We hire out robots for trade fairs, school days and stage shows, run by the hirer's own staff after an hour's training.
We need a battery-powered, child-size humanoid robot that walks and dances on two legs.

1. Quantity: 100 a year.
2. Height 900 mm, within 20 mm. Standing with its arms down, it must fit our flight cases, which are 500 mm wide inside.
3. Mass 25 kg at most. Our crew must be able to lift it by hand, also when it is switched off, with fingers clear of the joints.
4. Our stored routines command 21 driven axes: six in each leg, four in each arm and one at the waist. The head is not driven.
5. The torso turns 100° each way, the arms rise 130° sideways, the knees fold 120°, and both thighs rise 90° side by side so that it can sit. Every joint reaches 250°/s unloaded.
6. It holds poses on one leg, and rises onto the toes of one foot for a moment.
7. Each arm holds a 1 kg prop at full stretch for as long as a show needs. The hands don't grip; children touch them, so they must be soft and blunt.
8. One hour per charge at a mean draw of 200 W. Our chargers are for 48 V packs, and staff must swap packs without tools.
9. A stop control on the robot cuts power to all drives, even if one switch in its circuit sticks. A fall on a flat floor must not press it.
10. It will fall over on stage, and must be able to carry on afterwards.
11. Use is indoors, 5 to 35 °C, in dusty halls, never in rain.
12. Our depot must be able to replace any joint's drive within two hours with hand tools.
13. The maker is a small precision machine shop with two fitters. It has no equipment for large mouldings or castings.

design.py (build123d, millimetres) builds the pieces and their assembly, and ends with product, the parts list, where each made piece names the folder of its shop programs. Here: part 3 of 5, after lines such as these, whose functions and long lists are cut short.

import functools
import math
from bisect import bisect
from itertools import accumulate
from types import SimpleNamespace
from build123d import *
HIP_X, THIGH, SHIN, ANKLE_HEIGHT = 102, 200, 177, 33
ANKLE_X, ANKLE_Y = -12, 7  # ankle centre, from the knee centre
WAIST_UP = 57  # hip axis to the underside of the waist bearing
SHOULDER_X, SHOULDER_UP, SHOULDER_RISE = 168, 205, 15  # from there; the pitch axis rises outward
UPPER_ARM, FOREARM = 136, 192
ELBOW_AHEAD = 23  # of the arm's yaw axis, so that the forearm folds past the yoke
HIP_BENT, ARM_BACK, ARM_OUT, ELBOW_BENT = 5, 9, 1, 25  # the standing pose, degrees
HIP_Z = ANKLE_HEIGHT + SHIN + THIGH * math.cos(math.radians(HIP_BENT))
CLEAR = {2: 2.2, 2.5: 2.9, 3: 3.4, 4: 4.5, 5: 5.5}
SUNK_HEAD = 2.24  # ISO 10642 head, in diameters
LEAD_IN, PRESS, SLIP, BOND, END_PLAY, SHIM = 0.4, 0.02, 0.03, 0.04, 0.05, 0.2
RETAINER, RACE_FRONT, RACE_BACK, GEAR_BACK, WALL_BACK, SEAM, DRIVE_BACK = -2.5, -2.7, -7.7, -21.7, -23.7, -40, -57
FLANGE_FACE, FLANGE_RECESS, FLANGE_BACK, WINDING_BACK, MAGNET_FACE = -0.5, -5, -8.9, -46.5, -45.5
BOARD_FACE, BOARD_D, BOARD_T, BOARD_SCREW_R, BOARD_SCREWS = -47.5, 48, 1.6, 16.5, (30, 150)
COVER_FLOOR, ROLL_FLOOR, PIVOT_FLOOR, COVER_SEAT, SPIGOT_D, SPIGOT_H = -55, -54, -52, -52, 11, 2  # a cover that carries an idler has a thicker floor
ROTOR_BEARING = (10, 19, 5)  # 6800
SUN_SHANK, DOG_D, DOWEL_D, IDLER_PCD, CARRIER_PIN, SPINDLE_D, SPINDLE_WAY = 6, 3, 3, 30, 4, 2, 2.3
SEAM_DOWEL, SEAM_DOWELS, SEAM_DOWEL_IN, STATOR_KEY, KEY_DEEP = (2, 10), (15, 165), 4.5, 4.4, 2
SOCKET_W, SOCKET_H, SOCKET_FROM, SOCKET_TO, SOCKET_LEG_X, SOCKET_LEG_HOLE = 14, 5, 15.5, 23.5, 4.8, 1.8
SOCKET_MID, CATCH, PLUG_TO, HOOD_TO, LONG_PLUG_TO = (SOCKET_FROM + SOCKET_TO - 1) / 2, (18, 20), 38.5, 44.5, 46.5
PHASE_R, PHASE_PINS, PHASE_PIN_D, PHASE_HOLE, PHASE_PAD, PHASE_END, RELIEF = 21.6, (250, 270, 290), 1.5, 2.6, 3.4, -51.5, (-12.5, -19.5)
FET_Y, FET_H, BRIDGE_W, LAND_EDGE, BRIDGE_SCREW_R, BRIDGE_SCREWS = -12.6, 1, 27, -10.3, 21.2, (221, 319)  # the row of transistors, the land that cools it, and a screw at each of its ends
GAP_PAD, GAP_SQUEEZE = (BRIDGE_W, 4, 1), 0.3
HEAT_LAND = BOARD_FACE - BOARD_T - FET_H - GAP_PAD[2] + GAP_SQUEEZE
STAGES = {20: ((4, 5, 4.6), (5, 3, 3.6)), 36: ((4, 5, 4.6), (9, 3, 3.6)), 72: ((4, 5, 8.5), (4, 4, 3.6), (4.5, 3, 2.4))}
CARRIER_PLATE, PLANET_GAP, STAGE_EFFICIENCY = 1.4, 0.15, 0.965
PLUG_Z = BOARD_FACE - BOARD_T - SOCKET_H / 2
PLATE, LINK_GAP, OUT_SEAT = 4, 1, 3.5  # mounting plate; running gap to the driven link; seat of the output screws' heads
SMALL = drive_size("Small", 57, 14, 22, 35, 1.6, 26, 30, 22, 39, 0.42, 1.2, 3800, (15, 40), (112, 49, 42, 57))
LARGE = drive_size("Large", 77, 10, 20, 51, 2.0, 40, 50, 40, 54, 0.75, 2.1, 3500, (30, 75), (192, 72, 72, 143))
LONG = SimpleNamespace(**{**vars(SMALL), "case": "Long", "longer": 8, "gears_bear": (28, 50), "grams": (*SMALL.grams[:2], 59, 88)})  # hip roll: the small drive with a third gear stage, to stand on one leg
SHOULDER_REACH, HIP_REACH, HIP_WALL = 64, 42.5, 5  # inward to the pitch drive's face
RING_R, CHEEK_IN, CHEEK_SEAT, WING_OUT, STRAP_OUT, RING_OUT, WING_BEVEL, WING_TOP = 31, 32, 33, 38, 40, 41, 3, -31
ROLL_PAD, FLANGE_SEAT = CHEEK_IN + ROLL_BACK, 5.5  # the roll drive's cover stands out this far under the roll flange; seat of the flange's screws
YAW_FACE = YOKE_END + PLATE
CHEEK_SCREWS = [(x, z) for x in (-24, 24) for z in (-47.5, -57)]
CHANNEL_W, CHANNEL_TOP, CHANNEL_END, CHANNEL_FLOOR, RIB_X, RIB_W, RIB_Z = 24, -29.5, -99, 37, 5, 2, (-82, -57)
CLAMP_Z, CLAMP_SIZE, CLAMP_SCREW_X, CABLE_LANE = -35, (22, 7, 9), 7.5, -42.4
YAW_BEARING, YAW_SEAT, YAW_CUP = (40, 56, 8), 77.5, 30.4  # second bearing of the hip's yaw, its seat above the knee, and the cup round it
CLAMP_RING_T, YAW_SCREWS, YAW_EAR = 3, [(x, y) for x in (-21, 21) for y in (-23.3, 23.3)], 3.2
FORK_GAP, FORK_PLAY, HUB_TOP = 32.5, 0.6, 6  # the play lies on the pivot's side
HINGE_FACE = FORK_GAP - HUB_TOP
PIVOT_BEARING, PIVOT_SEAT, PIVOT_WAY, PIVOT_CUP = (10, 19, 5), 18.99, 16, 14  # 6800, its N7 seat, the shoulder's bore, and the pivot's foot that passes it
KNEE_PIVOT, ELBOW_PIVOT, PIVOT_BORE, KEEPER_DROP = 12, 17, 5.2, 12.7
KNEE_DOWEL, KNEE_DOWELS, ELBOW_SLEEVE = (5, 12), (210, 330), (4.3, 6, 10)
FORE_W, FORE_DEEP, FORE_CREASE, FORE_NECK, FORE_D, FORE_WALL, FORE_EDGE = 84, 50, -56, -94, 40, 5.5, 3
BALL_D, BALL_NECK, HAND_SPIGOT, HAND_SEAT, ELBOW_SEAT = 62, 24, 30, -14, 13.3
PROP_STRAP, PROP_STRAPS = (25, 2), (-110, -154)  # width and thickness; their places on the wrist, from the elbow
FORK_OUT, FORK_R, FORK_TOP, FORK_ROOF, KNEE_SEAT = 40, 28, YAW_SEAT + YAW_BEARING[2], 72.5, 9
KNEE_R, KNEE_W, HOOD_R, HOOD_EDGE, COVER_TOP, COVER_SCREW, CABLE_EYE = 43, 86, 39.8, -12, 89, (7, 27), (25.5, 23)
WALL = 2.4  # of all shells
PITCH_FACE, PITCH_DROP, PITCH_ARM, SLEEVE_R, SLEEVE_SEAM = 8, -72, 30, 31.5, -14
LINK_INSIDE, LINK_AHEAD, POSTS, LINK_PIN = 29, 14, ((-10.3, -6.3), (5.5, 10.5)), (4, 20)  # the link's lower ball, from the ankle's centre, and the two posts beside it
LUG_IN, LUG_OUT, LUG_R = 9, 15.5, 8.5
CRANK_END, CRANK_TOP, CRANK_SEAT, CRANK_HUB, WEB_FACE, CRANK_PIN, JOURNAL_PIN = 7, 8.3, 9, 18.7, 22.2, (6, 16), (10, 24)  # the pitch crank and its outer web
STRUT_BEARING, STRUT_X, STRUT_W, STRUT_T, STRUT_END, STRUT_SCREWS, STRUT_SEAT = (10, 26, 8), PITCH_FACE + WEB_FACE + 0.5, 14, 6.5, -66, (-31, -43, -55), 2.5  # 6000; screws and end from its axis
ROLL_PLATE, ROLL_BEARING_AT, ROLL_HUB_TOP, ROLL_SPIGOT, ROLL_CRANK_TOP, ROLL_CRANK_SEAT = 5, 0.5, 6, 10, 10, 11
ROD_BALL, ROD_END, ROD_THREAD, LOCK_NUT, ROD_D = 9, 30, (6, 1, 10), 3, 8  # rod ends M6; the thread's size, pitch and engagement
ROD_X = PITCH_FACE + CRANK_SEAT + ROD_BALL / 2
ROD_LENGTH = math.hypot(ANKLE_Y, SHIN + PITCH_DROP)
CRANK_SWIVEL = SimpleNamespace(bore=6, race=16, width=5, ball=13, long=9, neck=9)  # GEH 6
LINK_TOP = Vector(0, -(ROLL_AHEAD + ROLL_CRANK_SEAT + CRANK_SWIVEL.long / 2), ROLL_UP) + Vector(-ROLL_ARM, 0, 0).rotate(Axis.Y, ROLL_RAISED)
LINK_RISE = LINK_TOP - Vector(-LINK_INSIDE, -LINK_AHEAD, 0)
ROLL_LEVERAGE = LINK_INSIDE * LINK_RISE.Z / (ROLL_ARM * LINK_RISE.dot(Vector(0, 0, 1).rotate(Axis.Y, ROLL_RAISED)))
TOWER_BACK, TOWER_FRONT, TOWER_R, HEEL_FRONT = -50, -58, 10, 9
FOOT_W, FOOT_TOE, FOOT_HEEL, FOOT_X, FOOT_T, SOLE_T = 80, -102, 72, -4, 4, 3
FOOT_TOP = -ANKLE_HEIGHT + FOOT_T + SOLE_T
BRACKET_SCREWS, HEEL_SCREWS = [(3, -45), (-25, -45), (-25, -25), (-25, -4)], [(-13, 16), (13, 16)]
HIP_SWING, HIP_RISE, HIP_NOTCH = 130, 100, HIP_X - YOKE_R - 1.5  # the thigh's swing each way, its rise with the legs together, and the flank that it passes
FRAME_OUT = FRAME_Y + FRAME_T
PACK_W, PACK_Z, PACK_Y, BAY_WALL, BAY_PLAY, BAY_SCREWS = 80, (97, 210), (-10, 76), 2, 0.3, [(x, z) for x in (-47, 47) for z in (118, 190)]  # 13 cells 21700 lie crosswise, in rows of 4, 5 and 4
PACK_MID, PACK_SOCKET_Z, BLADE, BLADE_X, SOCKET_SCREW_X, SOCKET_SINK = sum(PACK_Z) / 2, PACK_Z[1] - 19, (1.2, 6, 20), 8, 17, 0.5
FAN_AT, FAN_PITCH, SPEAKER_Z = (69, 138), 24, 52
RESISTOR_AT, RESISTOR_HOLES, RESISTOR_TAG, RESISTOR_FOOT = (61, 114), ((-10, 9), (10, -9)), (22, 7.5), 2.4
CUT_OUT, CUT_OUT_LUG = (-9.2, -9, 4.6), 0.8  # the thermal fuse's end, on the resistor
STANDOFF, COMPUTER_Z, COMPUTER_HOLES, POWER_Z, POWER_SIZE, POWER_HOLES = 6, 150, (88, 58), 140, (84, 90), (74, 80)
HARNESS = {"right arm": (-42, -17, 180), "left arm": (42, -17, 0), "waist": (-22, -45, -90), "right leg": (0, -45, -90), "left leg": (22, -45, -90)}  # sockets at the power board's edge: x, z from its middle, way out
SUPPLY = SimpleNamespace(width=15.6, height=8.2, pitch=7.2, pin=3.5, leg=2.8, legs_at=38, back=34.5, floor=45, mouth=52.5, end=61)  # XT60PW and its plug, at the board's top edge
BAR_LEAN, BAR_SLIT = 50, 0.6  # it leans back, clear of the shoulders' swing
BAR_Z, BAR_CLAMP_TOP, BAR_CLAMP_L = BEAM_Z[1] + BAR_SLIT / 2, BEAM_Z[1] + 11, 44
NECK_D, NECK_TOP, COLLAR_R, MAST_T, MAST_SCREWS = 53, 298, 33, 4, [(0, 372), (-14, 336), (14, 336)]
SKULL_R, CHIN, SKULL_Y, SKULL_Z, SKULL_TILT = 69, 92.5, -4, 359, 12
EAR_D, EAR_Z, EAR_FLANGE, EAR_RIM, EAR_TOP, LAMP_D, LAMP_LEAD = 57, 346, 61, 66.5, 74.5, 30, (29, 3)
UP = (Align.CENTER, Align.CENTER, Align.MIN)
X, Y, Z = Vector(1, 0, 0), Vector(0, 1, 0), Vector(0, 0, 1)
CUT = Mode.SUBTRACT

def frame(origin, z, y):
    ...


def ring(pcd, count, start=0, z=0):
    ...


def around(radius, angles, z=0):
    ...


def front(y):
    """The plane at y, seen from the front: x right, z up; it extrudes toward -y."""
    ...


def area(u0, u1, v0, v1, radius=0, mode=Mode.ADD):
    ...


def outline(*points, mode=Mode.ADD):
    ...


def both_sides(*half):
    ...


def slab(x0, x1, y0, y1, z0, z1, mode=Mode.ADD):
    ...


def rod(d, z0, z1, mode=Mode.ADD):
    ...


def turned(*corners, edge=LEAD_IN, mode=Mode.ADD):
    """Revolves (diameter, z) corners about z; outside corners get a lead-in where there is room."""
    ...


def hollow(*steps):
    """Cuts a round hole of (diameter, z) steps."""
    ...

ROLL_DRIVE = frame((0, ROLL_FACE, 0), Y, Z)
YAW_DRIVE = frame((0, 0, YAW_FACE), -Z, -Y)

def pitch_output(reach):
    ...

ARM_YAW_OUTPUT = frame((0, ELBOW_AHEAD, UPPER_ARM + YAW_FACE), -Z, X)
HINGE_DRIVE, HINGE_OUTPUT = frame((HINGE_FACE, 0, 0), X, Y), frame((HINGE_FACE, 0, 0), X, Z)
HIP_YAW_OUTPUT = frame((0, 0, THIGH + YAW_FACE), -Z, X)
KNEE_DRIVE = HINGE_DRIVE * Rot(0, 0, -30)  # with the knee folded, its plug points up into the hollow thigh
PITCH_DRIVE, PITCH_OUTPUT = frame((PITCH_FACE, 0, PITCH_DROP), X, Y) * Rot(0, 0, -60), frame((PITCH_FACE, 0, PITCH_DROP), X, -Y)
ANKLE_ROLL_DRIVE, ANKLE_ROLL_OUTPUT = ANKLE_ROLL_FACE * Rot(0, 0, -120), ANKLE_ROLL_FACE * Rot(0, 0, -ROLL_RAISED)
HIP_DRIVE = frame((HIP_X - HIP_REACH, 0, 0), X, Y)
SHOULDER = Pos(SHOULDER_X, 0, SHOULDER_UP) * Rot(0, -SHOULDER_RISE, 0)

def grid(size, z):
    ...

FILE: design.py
def egg(wall):
    with BuildPart() as part:
        with BuildSketch(Plane.XZ):
            with BuildLine():
                CenterArc((0, 0), SKULL_R - wall, 0, 90)
                EllipticalCenterArc((0, 0), SKULL_R - wall, CHIN - wall, start_angle=270, arc_size=90)
                Line((0, wall - CHIN), (0, SKULL_R - wall))
            make_face()
        revolve(axis=Axis.Z)
    return Pos(0, SKULL_Y, SKULL_Z) * Rot(-SKULL_TILT, 0, 0) * Rot(0, 0, 90) * part.part


def head_half(way):
    """way -1: the face; 1: the back."""
    bosses = [frame((x, way * MAST_T / 2, z), Y * way, Z) for x, z in MAST_SCREWS]
    ears = [frame((0, 0, EAR_Z), X * x, Z) for x in (-1, 1)]
    with BuildPart() as room:
        add(egg(WALL))
        with Locations(*bosses):
            rod(9 if way < 0 else 12, 0, 100, CUT)
        with Locations(*ears):
            rod(120, EAR_FLANGE - 8, EAR_TOP, CUT)
    with BuildPart() as part:
        add(egg(0))
        with Locations(*ears):  # the skull swells to each ear
            turned((0, EAR_RIM - 0.5), (EAR_D + 6, EAR_RIM - 0.5), (EAR_D + 24, EAR_FLANGE - 4), (EAR_D + 36, EAR_FLANGE - 20), (0, EAR_FLANGE - 20), edge=0)
        add(room.part, mode=CUT)
        with Locations(*ears):
            hollow((EAR_D + 0.4, 40), (EAR_D + 0.4, EAR_FLANGE - 0.2), (EAR_D + 3.4, EAR_FLANGE - 0.2), (EAR_D + 3.4, EAR_FLANGE + 2.2), (EAR_D + 0.4, EAR_FLANGE + 2.2), (EAR_D + 0.4, EAR_TOP))
        rod(NECK_D + 0.6, 250, NECK_TOP + 1, CUT)
        with Locations(*bosses):
            rod(4, 0, 8, CUT) if way < 0 else hollow((CLEAR[3], 0), (CLEAR[3], 4), (6.5, 4), (6.5, 100))
        slab(-100, 100, 0, -way * 100, 240, 440, CUT)
        if way > 0:
            with Locations(Pos(0, 0, 277.3) * Rot(12.7, 0, 0)):  # blunts the neck hole's rim
                rod(80, -20, 0, CUT)
            with BuildSketch(front(2 * LAMP_LEAD[1])):  # notches for the ear lamps' wires
                outline(*both_sides((40, 273.5), (LAMP_LEAD[0], 285.5)))
            extrude(amount=2 * LAMP_LEAD[1], mode=CUT)
    return part.part


def make_face_shell(): return head_half(-1)
def make_rear_head_shell(): return head_half(1)


def make_ear_disc():
    """Along z, at its distance from the head's middle."""
    with BuildPart() as part:
        with BuildSketch(Plane.XZ):
            with BuildLine():
                Polyline((EAR_D / 2, EAR_RIM + 1), (EAR_D / 2, EAR_FLANGE + 2), (EAR_D / 2 + 1.5, EAR_FLANGE + 2), (EAR_D / 2 + 1.5, EAR_FLANGE), (LAMP_D / 2 + 0.25, EAR_FLANGE), (LAMP_D / 2 + 0.25, EAR_RIM), (0, EAR_RIM), (0, EAR_TOP))
                TangentArc((0, EAR_TOP), (EAR_D / 2, EAR_RIM + 1), tangent=(1, 0))
            make_face()
        revolve(axis=Axis.Z)
    return part.part


# ================================================================ bought parts
def screw(head, d, length):
    """Origin under the head, the shank down; a countersunk one's origin is its top."""
    tip = [(d, 0.12 * d - length), (0.76 * d, -length), (0, -length)]
    if head == "cap":  # ISO 4762
        across, top, key = {2: (3.8, 2, 1.5), 3: (5.5, 3, 2.5), 4: (7, 4, 3), 5: (8.5, 5, 4)}[d]
        crown = [(0, top), (across - 0.2 * d, top), (across, 0.9 * top), (across, 0), (d, 0)]
    elif head == "button":  # ISO 7380
        across, top, key = {3: (5.7, 1.65, 2), 4: (7.6, 2.2, 2.5), 5: (9.5, 2.75, 3)}[d]
        crown = [(0, top), (0.55 * across, top), (0.9 * across, 0.4 * top), (across, 0.15 * top), (across, 0), (d, 0)]
    else:  # ISO 10642
        top, key = 0, {2.5: 1.5, 3: 2, 4: 2.5}[d]
        crown = [(0, 0), (SUNK_HEAD * d, 0), (d, (1 - SUNK_HEAD) * d / 2)]
    with BuildPart() as part:
        turned(*crown, *tip, edge=0)
        with BuildSketch(Plane.XY.offset(top)):
            RegularPolygon(key / 2, 6, major_radius=False)
        extrude(amount=-0.4 * d, mode=CUT)
    return part.part


def sleeve(bore, outside, z0, z1, edge=0):
    with BuildPart() as part:
        turned((bore, z0), (outside, z0), (outside, z1), (bore, z1), edge=edge)
    return part.part


def race(sizes, outer):
    """One ring of a rolling bearing (bore, outside, width), standing on z = 0."""
    bore, outside, width = sizes
    split = bore + (outside - bore) * 0.32
    return sleeve(split + 0.5, outside, 0, width, 0.3) if outer else sleeve(bore, split, 0, width)


def make_stator(size):
    front_end = size.stack_back + size.stack + (size.winding - size.stack) / 2
    inner, outer = size.gap + 2.6, size.stator - 2 * size.rim
    with BuildPart() as part:
        turned((inner, front_end), (outer, front_end), (outer, size.stack_back + size.stack), (size.stator, size.stack_back + size.stack), (size.stator, size.stack_back), (outer, size.stack_back),
               (outer, WINDING_BACK), (inner, WINDING_BACK), (inner, size.stack_back), (size.gap, size.stack_back), (size.gap, size.stack_back + size.stack), (inner, size.stack_back + size.stack), edge=0)
        for z in (front_end, WINDING_BACK):  # between the 18 coils
            with Locations(*ring((inner + outer) / 2, 18, 0, z)):
                Box(8, 0.8, 6, mode=CUT)
        with Locations(*(Rot(0, 0, a) for a in PHASE_PINS)):  # its three ends are pins, which plug into the driver board's phase sockets
            with Locations((PHASE_R, 0, 0)):
                turned((0, WINDING_BACK + 1), (PHASE_PIN_D, WINDING_BACK + 1), (PHASE_PIN_D, PHASE_END + 0.5), (0, PHASE_END + 0.5), edge=0.3)
            slab(PHASE_R - 1, inner / 2 + 3.8, -1, 1, WINDING_BACK, WINDING_BACK + 1.2)
        with Locations((0, size.stator / 2 - 0.7, 0)):  # a lug of the laminations sets the pins' angle
            rod(STATOR_KEY, SEAM + 0.1, SEAM + KEY_DEEP - 0.1)
    return part.part


def make_phase_socket():
    """Soldered through the board. A funnel leads the pin into a spring clip, which is drawn closed on it."""
    mouth, clip = BOARD_FACE + 0.5, PHASE_PIN_D - PRESS
    with BuildPart() as part:
        turned((2.6, mouth), (3.2, mouth), (3.2, BOARD_FACE), (PHASE_HOLE - 0.1, BOARD_FACE), (PHASE_HOLE - 0.1, PHASE_END), (0, PHASE_END), (0, PHASE_END + 0.3), (clip, PHASE_END + 0.3), (clip, mouth - 0.8), edge=0)
    return part.part


def make_gap_pad():
    """Drawn as the transistors squeeze it onto the cover's land, by three tenths of its thickness."""
    length, width, thick = GAP_PAD
    with BuildPart() as part:
        slab(-length / 2, length / 2, FET_Y - width / 2, FET_Y + width / 2, HEAT_LAND, HEAT_LAND + thick - GAP_SQUEEZE)
    return part.part


def make_bridge_screw():
    """Its head is low enough to stand under the winding."""
    with BuildPart() as part:
        turned((0, 0.5), (4, 0.5), (4, 0), (2, 0), (2, -4.8), (1.5, -5), (0, -5), edge=0)
        with BuildSketch(Plane.XY.offset(0.5)):
            RegularPolygon(0.6, 6, major_radius=False)
        extrude(amount=-1, mode=CUT)
    return part.part


def make_rotor(size):
    return sleeve(size.rotor_bore, size.gap - 1.2, size.stack_back - 2, size.stack_back + size.stack + 2, LEAD_IN)


def sun_diameter(size, step):
    """All stages run in one ring. Gears are drawn as their pitch cylinders, and all planet stages as one piece."""
    return round((size.race - 5) / (step - 1), 1)


def make_ring_gear(size):
    outside, back = size.race - BOND, GEAR_BACK - size.longer
    with BuildPart() as part:
        turned((size.race - 4.6, RACE_BACK), (outside, RACE_BACK), (outside, back), (15, back), (15, back + 1), (size.race - 4.6, back + 1), edge=0.3)
        with Locations(*ring(size.race - 6, 4, 45)):
            rod(DOG_D, WALL_BACK - size.longer + 0.2, back)
    return part.part

def make_planet_carrier(size, ratio):
    top, inside = FLANGE_BACK, size.race - 5
    with BuildPart() as part:
        with Locations(*ring(size.out_pcd, 3, 30, top)):  # three pins of the output stage's carrier, apart from its planets' pins, run into the flange
            turned((0, 0), (CARRIER_PIN, 0), (CARRIER_PIN, 7), (0, 7), edge=0.3)
        for k, (step, planets, width) in enumerate(STAGES[ratio], 1):
            sun, teeth = sun_diameter(size, step), top - CARRIER_PLATE - PLANET_GAP
            rod(inside - 2, top - CARRIER_PLATE, top)
            with Locations(*ring((inside + sun) / 2, planets)):
                rod((inside - sun) / 2 - 0.4, teeth - width, teeth)
                rod(CARRIER_PIN, teeth, top)
            if k < len(STAGES[ratio]):
                rod(sun, teeth - width - PLANET_GAP, top)
            top = teeth - width - PLANET_GAP
        rod(SPINDLE_WAY, top, FLANGE_BACK, CUT)
    return part.part


def make_sun_gear(size, ratio):
    step, _, width = STAGES[ratio][-1]
    sun, collar, top = sun_diameter(size, step), GEAR_BACK + 1, GEAR_BACK + 1.2 + PLANET_GAP + width
    with BuildPart() as part:
        turned((0, top), (sun, top), (sun, collar), (12, collar), (12, GEAR_BACK), (0, GEAR_BACK), edge=0.3)
        with BuildSketch(Plane.XY.offset(GEAR_BACK)):
            RegularPolygon(SUN_SHANK / 2, 6, major_radius=False, rotation=30)
        extrude(amount=-11)
        rod(SPINDLE_WAY, GEAR_BACK - 11, top, CUT)
    return part.part


def make_shim(bore, outside):
    """Chosen from 0.1 to 0.3 when the drive is measured, so that the ring under it is nipped by 0.02 as the faces meet."""
    return sleeve(bore, outside, RACE_FRONT, RETAINER)


def pin(d, length):
    return sleeve(0, d, 0, length, min(0.3, d / 10))


def make_pull_dowel():
    with BuildPart() as part:
        add(pin(*KNEE_DOWEL))
        rod(3, KNEE_DOWEL[1] - 5, KNEE_DOWEL[1], CUT)
    return part.part


def make_keeper_screw():
    with BuildPart() as part:
        turned((0, 2.4), (3.6, 2.4), (5.5, 1.4), (5.5, 0.6), (7.5, 0.6), (7.5, 0), (2.9, 0), (2.9, -4.2), (0.6, -6.5), (0, -6.5), edge=0)
    return part.part


def plug_nose():
    outline((-5.6, PLUG_Z - 1.7), (5.6, PLUG_Z - 1.7), (5.6, PLUG_Z + 0.5), (4.4, PLUG_Z + 1.7), (-5.6, PLUG_Z + 1.7))  # keyed by its cut corner


def make_drive_socket():
    with BuildPart() as part:
        slab(-SOCKET_W / 2, SOCKET_W / 2, SOCKET_FROM, SOCKET_TO - 1, PLUG_Z - SOCKET_H / 2, PLUG_Z + SOCKET_H / 2)
        with BuildSketch(front(SOCKET_TO)):
            plug_nose()
        extrude(amount=6.5, mode=CUT)
        slab(-SOCKET_W / 2, SOCKET_W / 2, CATCH[0] - 0.3, CATCH[1] + 0.05, PLUG_Z - 1.5, PLUG_Z + 0.3, CUT)  # windows for the plug's latches
        with Locations((-SOCKET_LEG_X, SOCKET_MID, 0), (SOCKET_LEG_X, SOCKET_MID, 0)):  # its two power legs are soldered through the board
            rod(SOCKET_LEG_HOLE - 0.2, BOARD_FACE - BOARD_T, BOARD_FACE + 0.2)
    return part.part


def make_drive_plug(end=PLUG_TO):
    with BuildPart() as part:
        with BuildSketch(front(end)):
            with Locations((0, PLUG_Z)):
                RectangleRounded(SOCKET_W - 0.6, SOCKET_H, 2)
        extrude(amount=end - SOCKET_TO + 1)
        with BuildSketch(front(SOCKET_TO - 1)):
            plug_nose()
        extrude(amount=5)
        with BuildSketch(Plane.XY.offset(PLUG_Z - 1.3)):  # two sprung latches with a lead-in and a square back, and the pads that draw them in
            for way in (-1, 1):
                outline((way * 5, CATCH[0]), (way * 5.6, CATCH[0]), (way * 6.1, CATCH[1] - 0.4), (way * 6.1, CATCH[1]), (way * 5, CATCH[1]))
                area(way * 5, way * (SOCKET_W / 2 + 0.4), end - 5, end - 1)
        extrude(amount=1.4)
    return part.part


def make_brake_resistor():
    with BuildPart() as part:
        slab(-7, 7, -13.5, 13.5, 0, 14.5)
        for x, y in RESISTOR_HOLES:
            slab(0, math.copysign(14, x), y - 4.3, y + 4.3, 0, RESISTOR_FOOT)
        with Locations(*RESISTOR_HOLES):
            rod(3.2, 0, RESISTOR_FOOT, CUT)
        with Locations(frame((0, 0, RESISTOR_TAG[1]), Y, Z)):
            rod(2, -RESISTOR_TAG[0], RESISTOR_TAG[0])
    return part.part


def make_thermal_fuse():
    """In the resistor's frame. Its lug lies under one of the resistor's screws, and its body against the resistor's side."""
    (x, y), (u, end, z) = RESISTOR_HOLES[0], CUT_OUT
    with BuildPart() as part:
        slab(x - 3, x + 2.9, y - 7, y + 3, RESISTOR_FOOT, RESISTOR_FOOT + CUT_OUT_LUG)
        with Locations(frame((u, 0, z), Y, Z)):
            rod(2 * (z - RESISTOR_FOOT), end, y - 5)
        with Locations((x, y)):
            rod(3.2, 0, z, CUT)
    return part.part


def make_supply_socket():
    """On the power board's face, in its frame."""
    middle = BOARD_T + SUPPLY.height / 2
    with BuildPart() as part:
        slab(-SUPPLY.width / 2, SUPPLY.width / 2, SUPPLY.back, SUPPLY.mouth, BOARD_T, BOARD_T + SUPPLY.height)
        with BuildSketch(front(SUPPLY.mouth)):
            supply_nose(0.1)
        extrude(amount=SUPPLY.mouth - SUPPLY.floor, mode=CUT)
        for way in (-1, 1):
            with Locations(frame((way * SUPPLY.pitch / 2, 0, middle), Y, Z)):
                rod(SUPPLY.pin, SUPPLY.floor, SUPPLY.mouth - 1)
            with Locations((way * SUPPLY.pitch / 2, SUPPLY.legs_at, 0)):
                rod(SUPPLY.leg - 0.1, -1, BOARD_T)
    return part.part


def supply_nose(play):
    x, z, middle = SUPPLY.width / 2 - 1 + play, SUPPLY.height / 2 - 1 + play, BOARD_T + SUPPLY.height / 2
    outline(*((u, middle + v) for u, v in ((-x, -z), (x - 1.5, -z), (x, 1.5 - z), (x, z - 1.5), (x - 1.5, z), (-x, z))))  # keyed by its two cut corners


def make_supply_plug():
    with BuildPart() as part:
        slab(-SUPPLY.width / 2, SUPPLY.width / 2, SUPPLY.mouth, SUPPLY.end, BOARD_T, BOARD_T + SUPPLY.height)
        with BuildSketch(front(SUPPLY.mouth)):
            supply_nose(0)
        extrude(amount=SUPPLY.mouth - SUPPLY.floor - 0.2)
        with Locations(*(frame((way * SUPPLY.pitch / 2, 0, BOARD_T + SUPPLY.height / 2), Y, Z) for way in (-1, 1))):  # its sockets are drawn closed on the slit pins
            rod(SUPPLY.pin - PRESS, SUPPLY.floor, SUPPLY.mouth, CUT)
    return part.part


def make_bush(bore, length, rim):
    """Flanged composite bush; the flange stands on z = 0."""
    with BuildPart() as part:
        turned((bore + 0.02, 1), (rim, 1), (rim, 0), (bore + 2, 0), (bore + 2, 1 - length), (bore + 0.02, 1 - length), edge=0.3)
    return part.part


def make_rod_end():
    """Female, M6; the ball's bore runs along y, the shank points down."""
    with BuildPart() as part:
        with Locations(Rot(90, 0, 0)):
            Cylinder(9, 6.75)
        rod(10, -ROD_END, -7.5)
        with BuildSketch(Plane.XY.offset(-ROD_END)):
            RegularPolygon(5.5, 6, major_radius=False)
        extrude(amount=5)
        rod(ROD_THREAD[0], -ROD_END, ROD_THREAD[2] + 2 - ROD_END, CUT)
        Sphere(6.38, mode=CUT)
    return part.part


def make_rod_end_ball():
    with BuildPart() as part:
        Sphere(6.35)
        Box(13, ROD_BALL, 13, mode=Mode.INTERSECT)
        with Locations(Rot(90, 0, 0)):
            Cylinder(CRANK_PIN[0] / 2, ROD_BALL, mode=CUT)
    return part.part


def make_swivel_race(size):
    with BuildPart() as part:
        Cylinder(size.race / 2, size.width)
        Sphere(size.ball / 2 + 0.03, mode=CUT)
    return part.part


def make_swivel_ball(size):
    with BuildPart() as part:
        Sphere(size.ball / 2)
        Box(size.race, size.race, size.long, mode=Mode.INTERSECT)
        Cylinder(size.neck / 2, size.long)
        Cylinder(size.bore / 2, size.long, mode=CUT)
    return part.part


def hexagon(across, height, bore, stud=0):
    """A nut, or with stud a standoff."""
    with BuildPart() as part:
        with BuildSketch():
            RegularPolygon(across / 2, 6, major_radius=False)
        extrude(amount=height)
        rod(bore, 1.2 if stud else 0, height, CUT)
        if stud:
            rod(bore, -stud, 0)
    return part.part


def make_battery_pack():
    with BuildPart() as part:
        with BuildSketch(front(PACK_Y[1])):
            area(-PACK_W / 2, PACK_W / 2, *PACK_Z, 3)
        extrude(amount=PACK_Y[1] - PACK_Y[0])
        with BuildSketch(Plane.XY.offset(PACK_MID - 7)):  # sprung latches with a lead-in and a square back
            for way in (-1, 1):
                outline(*((way * (PACK_W / 2 + x), y) for x, y in ((-1, 25), (0, 25), (BAY_PLAY + 0.8, 30), (BAY_PLAY + 0.8, 31.7), (-1, 31.7))))
        extrude(amount=14)
        slab(-26, 26, PACK_Y[1] - 12, PACK_Y[1], PACK_Z[1] - 30, PACK_Z[1] - 14, CUT)  # finger grip
        for way in (-1, 1):  # the slides that draw the latches in
            slab(way * 16, way * 34, PACK_Y[1] - 8, PACK_Y[1], PACK_MID - 9, PACK_MID + 9, CUT)
            slab(way * 21, way * 25, PACK_Y[1] - 8, PACK_Y[1] - 1, PACK_MID - 7, PACK_MID + 7)
        with Locations(frame((0, PACK_Y[1], PACK_Z[0] + 24), Y, Z)):  # on button
            hollow((14, 0), (14, -1), (11, -1), (11, 0))
        with Locations(*(frame((x, PACK_Y[0], PACK_SOCKET_Z), Y, Z) for x in (-BLADE_X, BLADE_X))):  # its two poles lie off centre, so that it mates one way round only
            Box(*BLADE[:2], 18, mode=CUT)
    return part.part


def make_battery_socket():
    with BuildPart() as part:
        Box(24, 10, 12, align=UP)
        slab(-SOCKET_SCREW_X - 5, SOCKET_SCREW_X + 5, -5, 5, 3, 9)
        with Locations((-SOCKET_SCREW_X, 0), (SOCKET_SCREW_X, 0)):
            rod(3, 3, 9, CUT)
        with Locations((-BLADE_X, 0), (BLADE_X, 0)):
            Box(*BLADE, align=UP, mode=CUT)
    return part.part


def block(x, y, height, holes=(), hole=3.2):
    with BuildPart() as part:
        Box(x, y, height, align=UP)
        for place in holes:
            with Locations(place):
                rod(hole, 0, height, CUT)
    return part.part


def module(x, y, holes, body):
    """A bought board with its parts as one block (x, y, height)."""
    with BuildPart() as part:
        add(block(x, y, BOARD_T, holes))
        Box(*body, align=UP)
    return part.part


def make_computer():
    with BuildPart() as part:
        add(module(96, 66, grid(COMPUTER_HOLES, 0), (76, 56, 17)))
        for x in range(-33, 34, 6):  # heat sink
            slab(x - 2, x + 2, -30, 30, 8, 17, CUT)
    return part.part


def make_fan():
    with BuildPart() as part:
        add(block(30, 30, 10, grid((FAN_PITCH, FAN_PITCH), 0)))
        rod(28, 2, 10, CUT)
        with BuildSketch():
            Circle(14)
            Rectangle(30, 3, mode=CUT)
            Rectangle(3, 30, mode=CUT)
        extrude(amount=2, mode=CUT)
        rod(16, 0, 9)
        with Locations(*(p * Rot(35, 0, 0) for p in ring(21, 7, 0, 5.5))):
            Box(6, 7, 0.6)
    return part.part


def make_speaker():
    with BuildPart() as part:
        turned((0, 0), (16, 0), (16, 2), (29, 2), (36, 4.5), (36, 5.5), (31, 5.5), (10, 3.5), (0, 4), edge=0)
    return part.part


def make_stop_button():
    """Its collar seats on z = 0; the head is drawn released."""
    with BuildPart() as part:
        turned((0, 27), (22, 26), (30, 21), (30, 13), (14, 13), (14, 5), (20, 5), (20, 0), (16, 0), (16, -10), (0, -10), edge=0)
        slab(-5.6, 5.6, -5.6, 5.6, -28, -10)
    return part.part


# ================================================================ layout
places, bodies = {}, {"pelvis": []}
joins, joints, couples, loops, drives, cables, stack = [], [], [], [], [], [], [[]]
STANDARD = {"cap": "ISO4762", "button": "ISO7380", "sunk": "ISO10642"}


def xyz(v):
    return [round(c, 3) + 0.0 for c in v]


def at(place, *p):
    return xyz((place * Pos(*p)).position)


def along(place, *v):
    return [round(c, 6) + 0.0 for c in (place * Pos(*v)).position - place.position]


def twin(place):
    """The place on the right side that mirrors a left one, for a piece that is symmetric in x."""
    flip = lambda v: Vector(-v.X, v.Y, v.Z)
    plane = Plane(place)
    return frame(flip(plane.origin), flip(plane.z_dir), flip(plane.y_dir))


def copy_of(piece, place, body):
    places.setdefault(piece, []).append(place)
    bodies.setdefault(body, []).append(name := f"{piece}-{len(places[piece])}")
    return name


def step(names, way=None, travel=30):
    stack[-1].append({"put": list(names), **({"from": way, "travel": travel} if way else {})})


def put(piece, place, body, way=None, travel=30):
    step([name := copy_of(piece, place, body)], way, travel)
    return name


def fasten(head, d, length, seats, body, well=0):
    # Every screw that goes into metal gets medium threadlocker
    names = [copy_of(f"{head.capitalize()} screw M{d}x{length}", p, body) for p in seats]
    step(names, along(seats[0], 0, 0, 1), well + length + 6)


def begin():
    stack.append([])


def end(group, way=None, travel=70):
    steps = stack.pop()
    stack[0].append({"group": group, "steps": steps})
    step(["@" + group], way, travel)


def join(a, b, how):
    # Seats of rotor and output bearings, the journals of roll flanges and cranks, and the bushes' bores are drawn at nominal size, without the few hundredths of their press fits
    joins.append([a, b, how])


def bearing(piece, place, outer_body, inner_body, way, travel=20):
    rings = copy_of(piece + " outer", place, outer_body), copy_of(piece + " inner", place, inner_body)
    step(rings, way, travel)
    return rings


def hinge(name, on, moves, place, axis, span=None, **more):
    joints.append({"name": name, "type": "hinge", "on": on, "moves": moves, "at": at(place, 0, 0, 0), "axis": axis, **({"range": list(span)} if span else {}), **more})


def drive(name, size, ratio, place, output, case, out, axis, way, travel=70, turns=None, sense=1, plate=PLATE, leverage=1, lid=None):
    """Builds one drive aside, puts it in and screws it to its mounting plate. turns: the joint of its output, if that is a crank; leverage: from that crank to the joint; lid: a cover that carries an idler."""
    kind, rotor, fore, aft, rear = size.name, name + " rotor", along(place, 0, 0, 1), along(place, 0, 0, -1), place * Pos(0, 0, -size.longer)
    begin()
    shell = put(size.case + " housing", place, case)
    races = [bearing("Rotor bearing", rear * Pos(0, 0, GEAR_BACK - k * ROTOR_BEARING[2]), case, rotor, fore, 45) for k in (2, 1)]
    stator = put(kind + " stator", rear, case, aft, 25)
    begin()  # the magnet ring is bonded to its shaft on the bench; the pair then slides in on a mandrel that is held in line with the bearings, so that the stator can't pull it aside
    shaft = put(kind + " rotor shaft", rear, rotor)
    motor = [stator, put(kind + " rotor", rear, rotor, fore, 25)]
    end(rotor + " group", aft, 30)
    step(dowels := [copy_of("Seam dowel", rear * p, case) for p in around(size.seam_pcd / 2, SEAM_DOWELS, SEAM + SEAM_DOWEL_IN - SEAM_DOWEL[1])], aft, 16)
    begin()
    face = put(kind + " flange", output, out)
    rollers = bearing(kind + " output bearing", place * Pos(0, 0, RACE_BACK), case, out, fore, 12)
    gears = copy_of(f"{kind} ring gear {ratio}", place, case), copy_of(f"{kind} carrier {ratio}", output, out), copy_of(f"{kind} sun {ratio}", rear, rotor)
    step(gears, aft, 12)
    end(name + " gearing", fore, 45)
    put(kind + " outer shim", place, case, fore, 6)
    put(kind + " retainer", place, case, fore, 6)
    fasten("sunk", 2.5, 8, [place * p for p in ring(size.mount_pcd, 3)], case)
    put(kind + " inner shim", output, out, fore, 6)
    spindle = put("Long spindle" if size.longer else "Encoder spindle", rear * Pos(0, 0, MAGNET_FACE + 2), out, aft, 60)
    join(put("Output magnet", rear * Pos(0, 0, MAGNET_FACE), out, aft, 6), spindle, "glue")
    join(put("Rotor magnet", rear * Pos(0, 0, MAGNET_FACE), rotor, aft, 6), shaft, "glue")
    begin()
    board = put("Driver board", rear * frame((0, 0, BOARD_FACE), -Z, Y), case)
    socket = put("Drive socket", rear, case, aft, 8)
    step(phases := [copy_of("Phase socket", rear * p, case) for p in around(PHASE_R, PHASE_PINS)], fore, 8)
    join(put("Gap pad", rear, case, aft, 6), put(lid or kind + " cover", rear, case, aft, 20), "glue")
    fasten("cap", 2, 5, [rear * p for p in around(BOARD_SCREW_R, BOARD_SCREWS, BOARD_FACE)], case)
    step([copy_of("Bridge screw", rear * p, case) for p in around(BRIDGE_SCREW_R, BRIDGE_SCREWS, BOARD_FACE)], fore, 12)
    end(name + " lid", aft, 15)
    fasten("cap", 2, 16, [rear * p * Rot(180, 0, 0) for p in ring(size.cover_pcd, 4, 45, COVER_SEAT)], case)
    end(name + " drive", way or aft, travel)
    fasten("sunk", 3, 12, [place * p for p in ring(size.mount_pcd, 6, 30, plate)], case)
    join(put("Dowel", output * Pos(0, size.out_pcd / 2 + 1, -5.5), out, fore, 14), face, "press")
    for how, pairs in (("glue", [(motor[0], shell), (motor[1], shaft), (gears[0], shell), (gears[2], shaft), (spindle, face), *((dowel, shell) for dowel in dowels)]),
                       ("press", [(gears[1], face), (rollers[1], face), (rollers[0], shell), *(pair for rings in races for pair in zip(rings, (shell, shaft)))]),
                       ("solder", [(part, board) for part in (socket, *phases)])):
        for a, b in pairs:
            join(a, b, how)
    hinge(rotor, case, rotor, place, axis)
    couples.append({"follows": rotor, "drive": turns or name, "ratio": sense * ratio, "between": [gears[2], gears[1]], "unit": True})
    gain = ratio * STAGE_EFFICIENCY ** len(STAGES[ratio])  # the controller limits the current to what the gears bear
    rated, peak = (leverage * min(motor_gives * gain, gears_bear) for motor_gives, gears_bear in zip((size.torque, size.peak), size.gears_bear))
    drives.append({"joint": name, "by": motor, "rated": round(rated, 1), "peak": round(peak), "speed": round(size.rpm * 6 / ratio / leverage), "brake": False})
    return SimpleNamespace(place=rear, socket=socket, body=case, plug="Long plug" if size is LARGE else "Drive plug")


def plug_in(unit, piece=None):
    join(put(piece or unit.plug, unit.place, unit.body, along(unit.place, 0, 1, 0), 22), unit.socket, "snap")


def bolt_output(size, output, body, head="cap", length=10, seat_z=OUT_SEAT):
    fasten(head, 4, length, [output * p for p in ring(size.out_pcd, 6, 0, seat_z)], body)


class Side:
    """Everything is laid out for the left; this turns it into the place, point or axis on its own side."""

    def __init__(self, name):
        self.name, self.right = name, name == "right"

    def __call__(self, place, flip=Pos()):
        return twin(place) * flip if self.right else place

    def way(self, place, *v):
        x, y, z = along(place, *v)
        return [-x, y, z] if self.right else [x, y, z]

    def axis(self, place, *v):
        x, y, z = along(place, *v)
        return [x, -y, -z] if self.right else [x, y, z]

    def body(self, link):
        return f"{self.name} {link}"


HALF_TURN, UPSIDE_DOWN = Rot(0, 0, 180), Rot(0, 180, 0)
PELVIS = Pos(0, 0, HIP_Z)
TORSO = PELVIS * Pos(0, 0, WAIST_UP)
BAR = TORSO * Pos(0, 0, BAR_Z) * Rot(-BAR_LEAN, 0, 0)
SIDES = Side("left"), Side("right")


def roll_and_yaw(s, joint, base, yoke, size, reach, roller, ratios, roll_range, yaw_range, child, output, **more):
    """What shoulder and hip share: bracket, roll drive, yoke and yaw drive."""
    arm, link, deep = s.body(joint + " bracket"), s.body(joint + " yoke"), Pos(0, roller.longer, 0)
    put(joint.capitalize() + " bracket", s(base, UPSIDE_DOWN), arm, s.way(base, 1, 0, 0), 45)
    bolt_output(size, s(base * pitch_output(reach)), arm)
    roll = drive(s.body(joint + " roll"), roller, ratios[0], s(base * deep * ROLL_DRIVE), s(yoke * deep * ROLL_DRIVE), arm, link, s.axis(base, 0, -1, 0), None, lid="Roll cover")
    fore, aft = s.way(base, 0, -1, 0), s.way(base, 0, 1, 0)
    pad = s(base * frame((0, -CHEEK_IN, 0), -Y, Z))
    hub_name = put("Roll flange", pad, arm, fore)
    fasten("cap", 3, 10, [pad * p for p in ring(IDLER_PCD, 6, 0, FLANGE_SEAT)], arm)
    plug_in(roll)
    put("Rear cheek", s(yoke * deep), link, aft)
    bolt_output(SMALL, s(yoke * deep * ROLL_DRIVE), link)
    begin()
    put(joint.capitalize() + " yoke", s(yoke), link)
    yaw = drive(s.body(joint + " yaw"), SMALL, ratios[1], s(yoke * YAW_DRIVE), s(output), link, child, s.axis(yoke, 0, 0, 1), None)
    end(link + " group", s.way(yoke, 0, 0, -1), 40)
    fasten("sunk", 4, 12, [s(yoke * deep * frame((x, WING_OUT, z), Y, Z)) for x, z in CHEEK_SCREWS], link)
    outer, inner = bearing("Idler bearing", s(yoke * frame((0, -CHEEK_IN, 0), -Y, Z)), link, arm, fore)
    join(inner, hub_name, "press")
    join(outer, put("Hip cheek" if joint == "hip" else "Front cheek", s(yoke), link, fore), "press")
    fasten("sunk", 4, 12, [s(yoke * frame((x, -WING_OUT, z), -Y, Z)) for x, z in CHEEK_SCREWS], link)
    plug_in(yaw, "Yaw plug")
    clamp = s(yoke * frame((0, -CHANNEL_FLOOR, CLAMP_Z), -Y, Z))
    put(joint.capitalize() + " cable clamp", clamp, link, fore)
    fasten("sunk", 2.5, 12, [clamp * Pos(x, 0, CLAMP_SIZE[2]) for x in (-CLAMP_SCREW_X, CLAMP_SCREW_X)], link)
    hinge(s.body(joint + " roll"), arm, link, s(base), s.axis(base, 0, -1, 0), roll_range, **more)
    hinge(s.body(joint + " yaw"), link, child, s(yoke * YAW_DRIVE), s.axis(yoke, 0, 0, 1), yaw_range, after={s.body("shoulder roll"): 30})  # hand and hip keep apart


def hinge_pivot(s, place, depth, cheek, how, outer_body, inner_body, piece, length):
    """The idler on the inner side of an elbow or knee."""
    inward, spigot = s.way(place, -1, 0, 0), s(place * frame((-FORK_GAP, 0, 0), -X, Z))
    journal = put(piece, spigot, inner_body, inward)
    fasten("button", 5, length + 8, [spigot * Pos(0, 0, length)], inner_body)
    outer, inner = bearing("Pivot bearing", spigot * Pos(0, 0, depth - FORK_GAP - PIVOT_BEARING[2]), outer_body, inner_body, inward, 25)
    join(outer, cheek, how)
    join(inner, journal, "glue")  # the ring finds its place on the journal, where a low-strength compound holds it


def shoulder_frames():
    base = TORSO * SHOULDER * Rot(ARM_BACK, 0, 0)
    return base, base * Rot(0, SHOULDER_RISE - ARM_OUT, 0)


def lay_out_arm(s):
    base, yoke = shoulder_frames()
    elbow = yoke * Pos(0, -ELBOW_AHEAD, -UPPER_ARM)
    fore = elbow * Rot(-ELBOW_BENT, 0, 0)
    carrier, forearm = s.body("elbow carrier"), s.body("forearm")
    # Forward the arm passes the chest when it is out by 20 degrees; further back than 100 it passes the handle when it is out by 75.
    # Inward the hip and the chest stop a hanging arm at about 5 degrees; the range is the controller's
    hinge(s.body("shoulder pitch"), "torso", s.body("shoulder bracket"), s(base), s.axis(base, -1, 0, 0), (ARM_BACK - 160, ARM_BACK + 160), after={s.body("shoulder roll"): 75})
    roll_and_yaw(s, "shoulder", base, yoke, SMALL, SHOULDER_REACH, SMALL, (20, 20), (-10 - ARM_OUT, 150 - ARM_OUT), (-120, 120), carrier, elbow * ARM_YAW_OUTPUT)
    put(s.name.capitalize() + " elbow carrier", s(elbow), carrier, s.way(elbow, 0, 0, -1))
    bolt_output(SMALL, s(elbow * ARM_YAW_OUTPUT), carrier)
    unit = drive(s.body("elbow"), SMALL, 20, s(elbow * HINGE_DRIVE), s(fore * HINGE_OUTPUT), carrier, forearm, s.axis(elbow, -1, 0, 0), s.way(elbow, 0, 0, -1), lid="Elbow cover")
    put("Elbow hub", s(fore * HINGE_OUTPUT), forearm, s.way(elbow, 1, 0, 0), 15)
    down, hand = s.way(fore, 0, 0, -1), fore * Pos(0, 0, -FOREARM)
    arm = put("Forearm", s(fore, HALF_TURN), forearm, s.way(fore, 0, -1, 0), 60)
    sleeves = [copy_of("Elbow sleeve", s(fore * HINGE_OUTPUT) * p, forearm) for p in ring(SMALL.out_pcd, 6, 0, ELBOW_SEAT)]
    step(sleeves, s.way(fore, 1, 0, 0), 16)  # they locate the forearm on the hub, carry the torque, and take the screws' force off the plastic
    bolt_output(SMALL, s(fore * HINGE_OUTPUT), forearm, "button", 20, ELBOW_SEAT)
    hinge_pivot(s, elbow, FORE_W / 2, arm, "glue", forearm, carrier, "Elbow pivot", ELBOW_PIVOT)
    put("Keeper screw", s(fore * frame((-FORE_W / 2, 0, -KEEPER_DROP), -X, Z)), forearm, s.way(fore, -1, 0, 0), 12)
    join(put("Hand insert", s(hand * frame((0, 0, HAND_SEAT), -Z, Y)), forearm, down), arm, "press")  # melted in
    straps = [copy_of("Prop strap", s(fore * Pos(0, 0, z)), forearm) for z in PROP_STRAPS]
    step(straps, down, 80)
    for strap in straps:  # drawn closed on the bare wrist; a prop's handle goes under them
        join(strap, arm, "press")
    put("Hand ball", s(hand), forearm, down, 45)
    fasten("button", 5, 16, [s(hand * frame((0, 0, HAND_SEAT - 7), -Z, Y))], forearm)
    plug_in(unit)
    hinge(s.body("elbow"), carrier, forearm, s(elbow), s.axis(elbow, -1, 0, 0), (-10 - ELBOW_BENT, 125 - ELBOW_BENT))
    arm_cables(s, base, yoke, elbow)


def lay_out_shin(s, shin, thigh):
    """The shin with its three drives, the ankle and the foot, built aside."""
    link, cross, foot, piece = s.body("shin"), s.body("ankle cross"), s.body("foot"), s.name.capitalize()
    ankle = shin * Pos(ANKLE_X, ANKLE_Y, -SHIN)
    out, inward, ahead, back, down = (s.way(shin, *v) for v in ((1, 0, 0), (-1, 0, 0), (0, -1, 0), (0, 1, 0), (0, 0, -1)))
    across, lengthwise = s.axis(shin, -1, 0, 0), s.axis(shin, 0, 1, 0)
    pitch_crank, pitch_rod, roll_crank, roll_link = (s.body(n) for n in ("pitch crank", "pitch rod", "roll crank", "roll link"))
    begin()
    frame_name = put(piece + " shin", s(shin), link)
    knee = drive(s.body("knee"), LARGE, 36, s(shin * KNEE_DRIVE), s(thigh * HINGE_OUTPUT), link, s.body("thigh"), s.axis(shin, 1, 0, 0), None, 85, sense=-1, lid="Knee cover")
    put("Knee hub", s(thigh * HINGE_OUTPUT), s.body("thigh"), out, 20)
    pitch = drive(s.body("ankle pitch"), SMALL, 36, s(shin * PITCH_DRIVE), s(shin * PITCH_OUTPUT), link, pitch_crank, across, None, turns=pitch_crank)
    roll = drive(s.body("ankle roll"), SMALL, 20, s(shin * ANKLE_ROLL_DRIVE), s(shin * ANKLE_ROLL_OUTPUT), link, roll_crank, lengthwise, None, turns=roll_crank, plate=ROLL_PLATE, leverage=ROLL_LEVERAGE)
    drives[-1]["with"] = s.body("ankle pitch")  # the roll link's lower ball lies ahead of the pitch axis
    pitch_at, roll_at = s(shin * PITCH_OUTPUT), s(shin * ANKLE_ROLL_OUTPUT)
    begin()
    crank = put("Pitch crank", pitch_at, pitch_crank)
    join(put("Crank pin", pitch_at * Pos(0, PITCH_ARM, PLATE + LINK_GAP + 0.5), pitch_crank, out, 20), crank, "press")
    join(journal := put("Journal pin", pitch_at * Pos(0, 0, STRUT_X - PITCH_FACE + STRUT_BEARING[2] - JOURNAL_PIN[1]), pitch_crank, out, 25), crank, "press")
    end(pitch_crank + " group", out, 30)
    roll_hub = put("Roll hub", roll_at, roll_crank, ahead)
    outer, inner = bearing("Crank bearing", roll_at * Pos(0, 0, ROLL_BEARING_AT), link, roll_crank, ahead)
    join(inner, roll_hub, "press")
    join(outer, frame_name, "glue")  # it cures in line with the drive's own bearing; a low-strength compound, so that the hub draws it out again
    put("Roll crank", roll_at, roll_crank, ahead)
    bolt_output(SMALL, roll_at, roll_crank, "sunk", 16, ROLL_CRANK_TOP)
    for x in (-1, 1):
        bush = copy_of("Ankle bush", s(ankle * frame((x * LUG_IN, 0, 0), X * -x, Z)), link)
        stack[-1].append({"put": [bush], "path": [s.way(shin, -8 * x, 0, 0), s.way(shin, 0, 0, -25)]})
        join(bush, frame_name, "press")

    begin()
    spider = put("Ankle cross", s(ankle * frame((0, 0, 0), Y, -Z), HALF_TURN), cross)
    shaft = s(ankle * frame((0, -PITCH_ARM, 0), X, Z))
    for name, bush, y, way in ((piece + " foot bracket", "Nose bush", TOWER_BACK, ahead), ("Heel block", "Ankle bush", HEEL_FRONT, back)):
        liner = put(bush, s(ankle * frame((0, y, 0), Y * (1 if y < 0 else -1), Z)), foot, way, 12)
        join(liner, put(name, s(ankle), foot, way, 12 if y > 0 else 62), "press")
    foot_bracket = piece + " foot bracket-1"
    join(put("Side shaft", shaft, cross, out), spider, "press")
    plate = put(piece + " foot plate", s(ankle), foot, down)
    fasten("sunk", 4, 12, [s(ankle * frame((x, y, FOOT_TOP - FOOT_T), -Z, Y)) for x, y in BRACKET_SCREWS + HEEL_SCREWS], foot)
    join(put("Sole", s(ankle * Pos(0, 0, SOLE_T / 2 - ANKLE_HEIGHT), UPSIDE_DOWN), foot, down), plate, "glue")
    end(foot + " group", down, 40)
    join(put("Ankle pin", s(ankle * frame((-18, 0, 0), X, Z)), cross, out, 45), spider, "press")

    upper, lower = shin * Pos(ROD_X, -PITCH_ARM, PITCH_DROP), ankle * Pos(ROD_X - ANKLE_X, -PITCH_ARM, 0)
    up = upper.position - lower.position
    begin()
    middle = s(frame((upper.position + lower.position) / 2, up, X))
    put("Pitch rod", middle, pitch_rod)
    for way, body in ((1, pitch_crank), (-1, cross)):
        eye = middle * frame((0, 0, way * ROD_LENGTH / 2), Z * way, Y)
        put("Lock nut", eye * Pos(0, 0, -ROD_END - LOCK_NUT), pitch_rod, along(eye, 0, 0, 1), 15)
        step([copy_of("Rod end", eye, pitch_rod), copy_of("Rod end ball", eye, body)], along(eye, 0, 0, 1), 15)
    end(pitch_rod + " group", out, 25)
    fasten("button", 4, 6, [s(lower * frame((ROD_BALL / 2, 0, 0), X, Z))], cross)
    put("Crank web", pitch_at, pitch_crank, out, 20)
    bolt_output(SMALL, pitch_at, pitch_crank, "sunk", 30, WEB_FACE)
    flank = s(shin * frame((STRUT_X, 0, PITCH_DROP), X, Z))
    begin()
    strut = put("Crank strut", flank, link)
    outer, inner = bearing("Strut bearing", flank, link, pitch_crank, out)
    end(link + " strut group", out, 20)
    join(outer, strut, "press")
    join(inner, journal, "press")
    fasten("cap", 4, 10, [flank * Pos(0, y, STRUT_SEAT) for y in STRUT_SCREWS], link)

    lean = Rot(0, math.degrees(math.atan2(LINK_RISE.X, LINK_RISE.Z)), 0)
    top, bottom = ankle * Pos(LINK_TOP), ankle * Pos(LINK_TOP - LINK_RISE)
    balls = top * frame((0, 0, 0), -Y, Z), bottom * frame((0, 0, 0), -X, Z)
    begin()
    link_name = put("Roll link", s(top * lean), roll_link)
    for kind, eye, place, body in zip(("Crank swivel", "Swivel"), (balls[0], bottom * lean * frame((0, 0, 0), -X, Z)), balls, (roll_crank, foot)):
        step(pair := [copy_of(kind + " race", s(eye), roll_link), copy_of(kind + " ball", s(place), body)], s.way(eye, 0, 0, 1), 18)
        join(pair[0], link_name, "press")  # and bonded
    end(roll_link + " group")
    stack[-1][-1]["path"] = [s.way(shin, *move) for move in ((0, -13, 0), (0, 0, 25), (0, -40, 0))]  # down behind the foot's guard, then back onto the crank's pin and between the two posts
    fasten("button", 4, 6, [s(balls[0] * Pos(0, 0, CRANK_SWIVEL.long / 2))], roll_crank)
    join(put("Link pin", s(bottom * frame((POSTS[0][0], 0, 0), X, Z)), foot, inward, 25), foot_bracket, "press")
    plug_in(knee)
    join(plug := copy_of(pitch.plug, pitch.place, link), pitch.socket, "snap")  # it comes from the inner side, above the roll drive's cup, and is then pushed home
    stack[-1].append({"put": [plug], "path": [along(pitch.place, 0, 12, 0), along(pitch.place, 0, 0, -20)]})
    plug_in(roll)
    end(link + " group", s.way(thigh, 0, 0, -1), 90)

    hinge(s.body("ankle pitch"), link, cross, s(ankle), across, (-50, 30))
    hinge(s.body("ankle roll"), cross, foot, s(ankle), lengthwise, (-20, 20))
    hinge(pitch_crank, link, pitch_crank, s(shin * PITCH_DRIVE), across, (-50, 30))
    hinge(pitch_rod, pitch_crank, pitch_rod, s(upper), across, (-30, 50))
    hinge(roll_crank, link, roll_crank, s(shin * ANKLE_ROLL_DRIVE), lengthwise, (-60, 40))
    joints.append({"name": roll_link, "type": "ball", "on": roll_crank, "moves": roll_link, "at": at(s(top), 0, 0, 0), "axis": lengthwise, "range": {"tilt": [-25, 25], "lean": [-25, 25], "turn": [-60, 60]}})
    loops.append({"between": [pitch_rod, cross], "at": at(s(lower), 0, 0, 0), "axis": across})
    loops.append({"between": [roll_link, foot], "type": "ball", "at": at(s(balls[1]), 0, 0, 0), "axis": across})

def lay_out_leg(s):
    hip = PELVIS * Pos(HIP_X, 0, 0) * Rot(-HIP_BENT, 0, 0)
    thigh = hip * Pos(0, 0, -THIGH)
    shin, link = Pos(thigh.position), s.body("thigh")
    across = s.axis(hip, -1, 0, 0)
    pitch = drive(s.body("hip pitch"), LARGE, 36, s(PELVIS * HIP_DRIVE), s(hip * pitch_output(HIP_REACH)), "pelvis", s.body("hip bracket"), across, [0, -1, 0], 95, plate=HIP_WALL)
    plug_in(pitch)
    # With the legs together the thigh rises 100 degrees from hanging and swings back 70; spread by 30 it passes the shell's broad flank, and has its full swing both ways.
    # Inward the pelvis's flank leaves a hanging leg 10 degrees. The controller holds the leg inside these limits, which depend on the pose; the ranges are their envelope
    hinge(s.body("hip pitch"), "pelvis", s.body("hip bracket"), s(hip), across, (-HIP_SWING - HIP_BENT, HIP_SWING - HIP_BENT), after={s.body("shoulder roll"): 100, s.body("hip roll"): 30})
    roll_and_yaw(s, "hip", hip, hip, LARGE, HIP_REACH, LONG, (72, 36), (-20, 110), (-90, 90), link, thigh * HIP_YAW_OUTPUT, after={s.body("shoulder roll"): 100})  # the arm makes way for a side kick
    # The yaw bearing slides onto the yoke's neck and into the fork, and nothing is bonded: the fork's ten screws free the thigh, and the spiral ring the bearing and the drive's screws behind it
    below, neck, under_bearing = s.way(thigh, 0, 0, -1), s.body("hip yoke"), s(thigh * Pos(0, 0, YAW_SEAT - SHIM))
    put("Yaw clamp ring", s(thigh * Pos(0, 0, FORK_TOP)), link, below, 20)
    bearing("Yaw bearing", s(thigh * Pos(0, 0, YAW_SEAT)), link, neck, below)
    put("Yaw inner shim", under_bearing, neck, below, 10)
    stack[-1].append({"put": [copy_of("Yaw retaining ring", under_bearing, neck)], "in_place": "wound"})
    begin()
    fork = put("Thigh fork", s(thigh, HALF_TURN), link)
    put("Yaw outer shim", under_bearing, link, s.way(thigh, 0, 0, 1), 25)
    end(link + " group", below, 30)
    bolt_output(SMALL, s(thigh * HIP_YAW_OUTPUT), link, "cap", 35, THIGH + YAW_FACE - FORK_ROOF)
    fasten("button", 3, 16, [s(thigh * frame((x, y, FORK_ROOF), -Z, Y)) for x, y in YAW_SCREWS], link)
    hinge(s.body("knee"), link, s.body("shin"), s(thigh), s.axis(thigh, 1, 0, 0), (-HIP_BENT, 125 - HIP_BENT))
    lay_out_shin(s, shin, thigh)
    for p in around(LARGE.out_pcd / 2, KNEE_DOWELS, FORK_OUT - HINGE_FACE - KNEE_DOWEL[1]):  # they centre the fork on the hub and carry the torque
        join(put("Knee dowel", s(thigh * HINGE_OUTPUT) * p, link, s.way(thigh, 1, 0, 0), 16), fork, "press")
    bolt_output(LARGE, s(thigh * HINGE_OUTPUT), link, "cap", 16, KNEE_SEAT)
    hinge_pivot(s, thigh, FORK_OUT, fork, "press", link, s.body("shin"), "Knee pivot", KNEE_PIVOT)
    for name, place in (("Front thigh cover", thigh), ("Rear thigh cover", thigh * HALF_TURN)):
        put(name, s(place), link, s.way(place, 0, -1, 0), 50)
        for x in (-1, 1):
            fasten("sunk", 3, 8, [s(place * frame((x * KNEE_W / 2, -COVER_SCREW[0], COVER_SCREW[1]), X * x, Z))], link)
    leg_cables(s, hip, thigh, shin)


def on_plate(x, z, y, way):
    return TORSO * frame((x, y, z), Y * way, Z)


def board_on_standoffs(piece, holes, z, y, way):
    """A board on the front plate's face at y, which looks along way."""
    feet = [on_plate(x, v, y, way) for x, v in holes]
    step([copy_of("Standoff", p, "torso") for p in feet], [0, way, 0], 15)
    name = put(piece, on_plate(0, z, y + way * STANDOFF, way), "torso", [0, way, 0])
    fasten("button", 3, 6, [p * Pos(0, 0, STANDOFF + BOARD_T) for p in feet], "torso")
    return name


def harness_socket(name):
    """The frame of a drive whose socket would lie there."""
    x, z, angle = HARNESS[name]
    return on_plate(x, POWER_Z + z, -FRAME_OUT - STANDOFF, 1) * Rot(0, 0, 90 - angle) * Pos(0, -BOARD_D / 2, -BOARD_FACE)
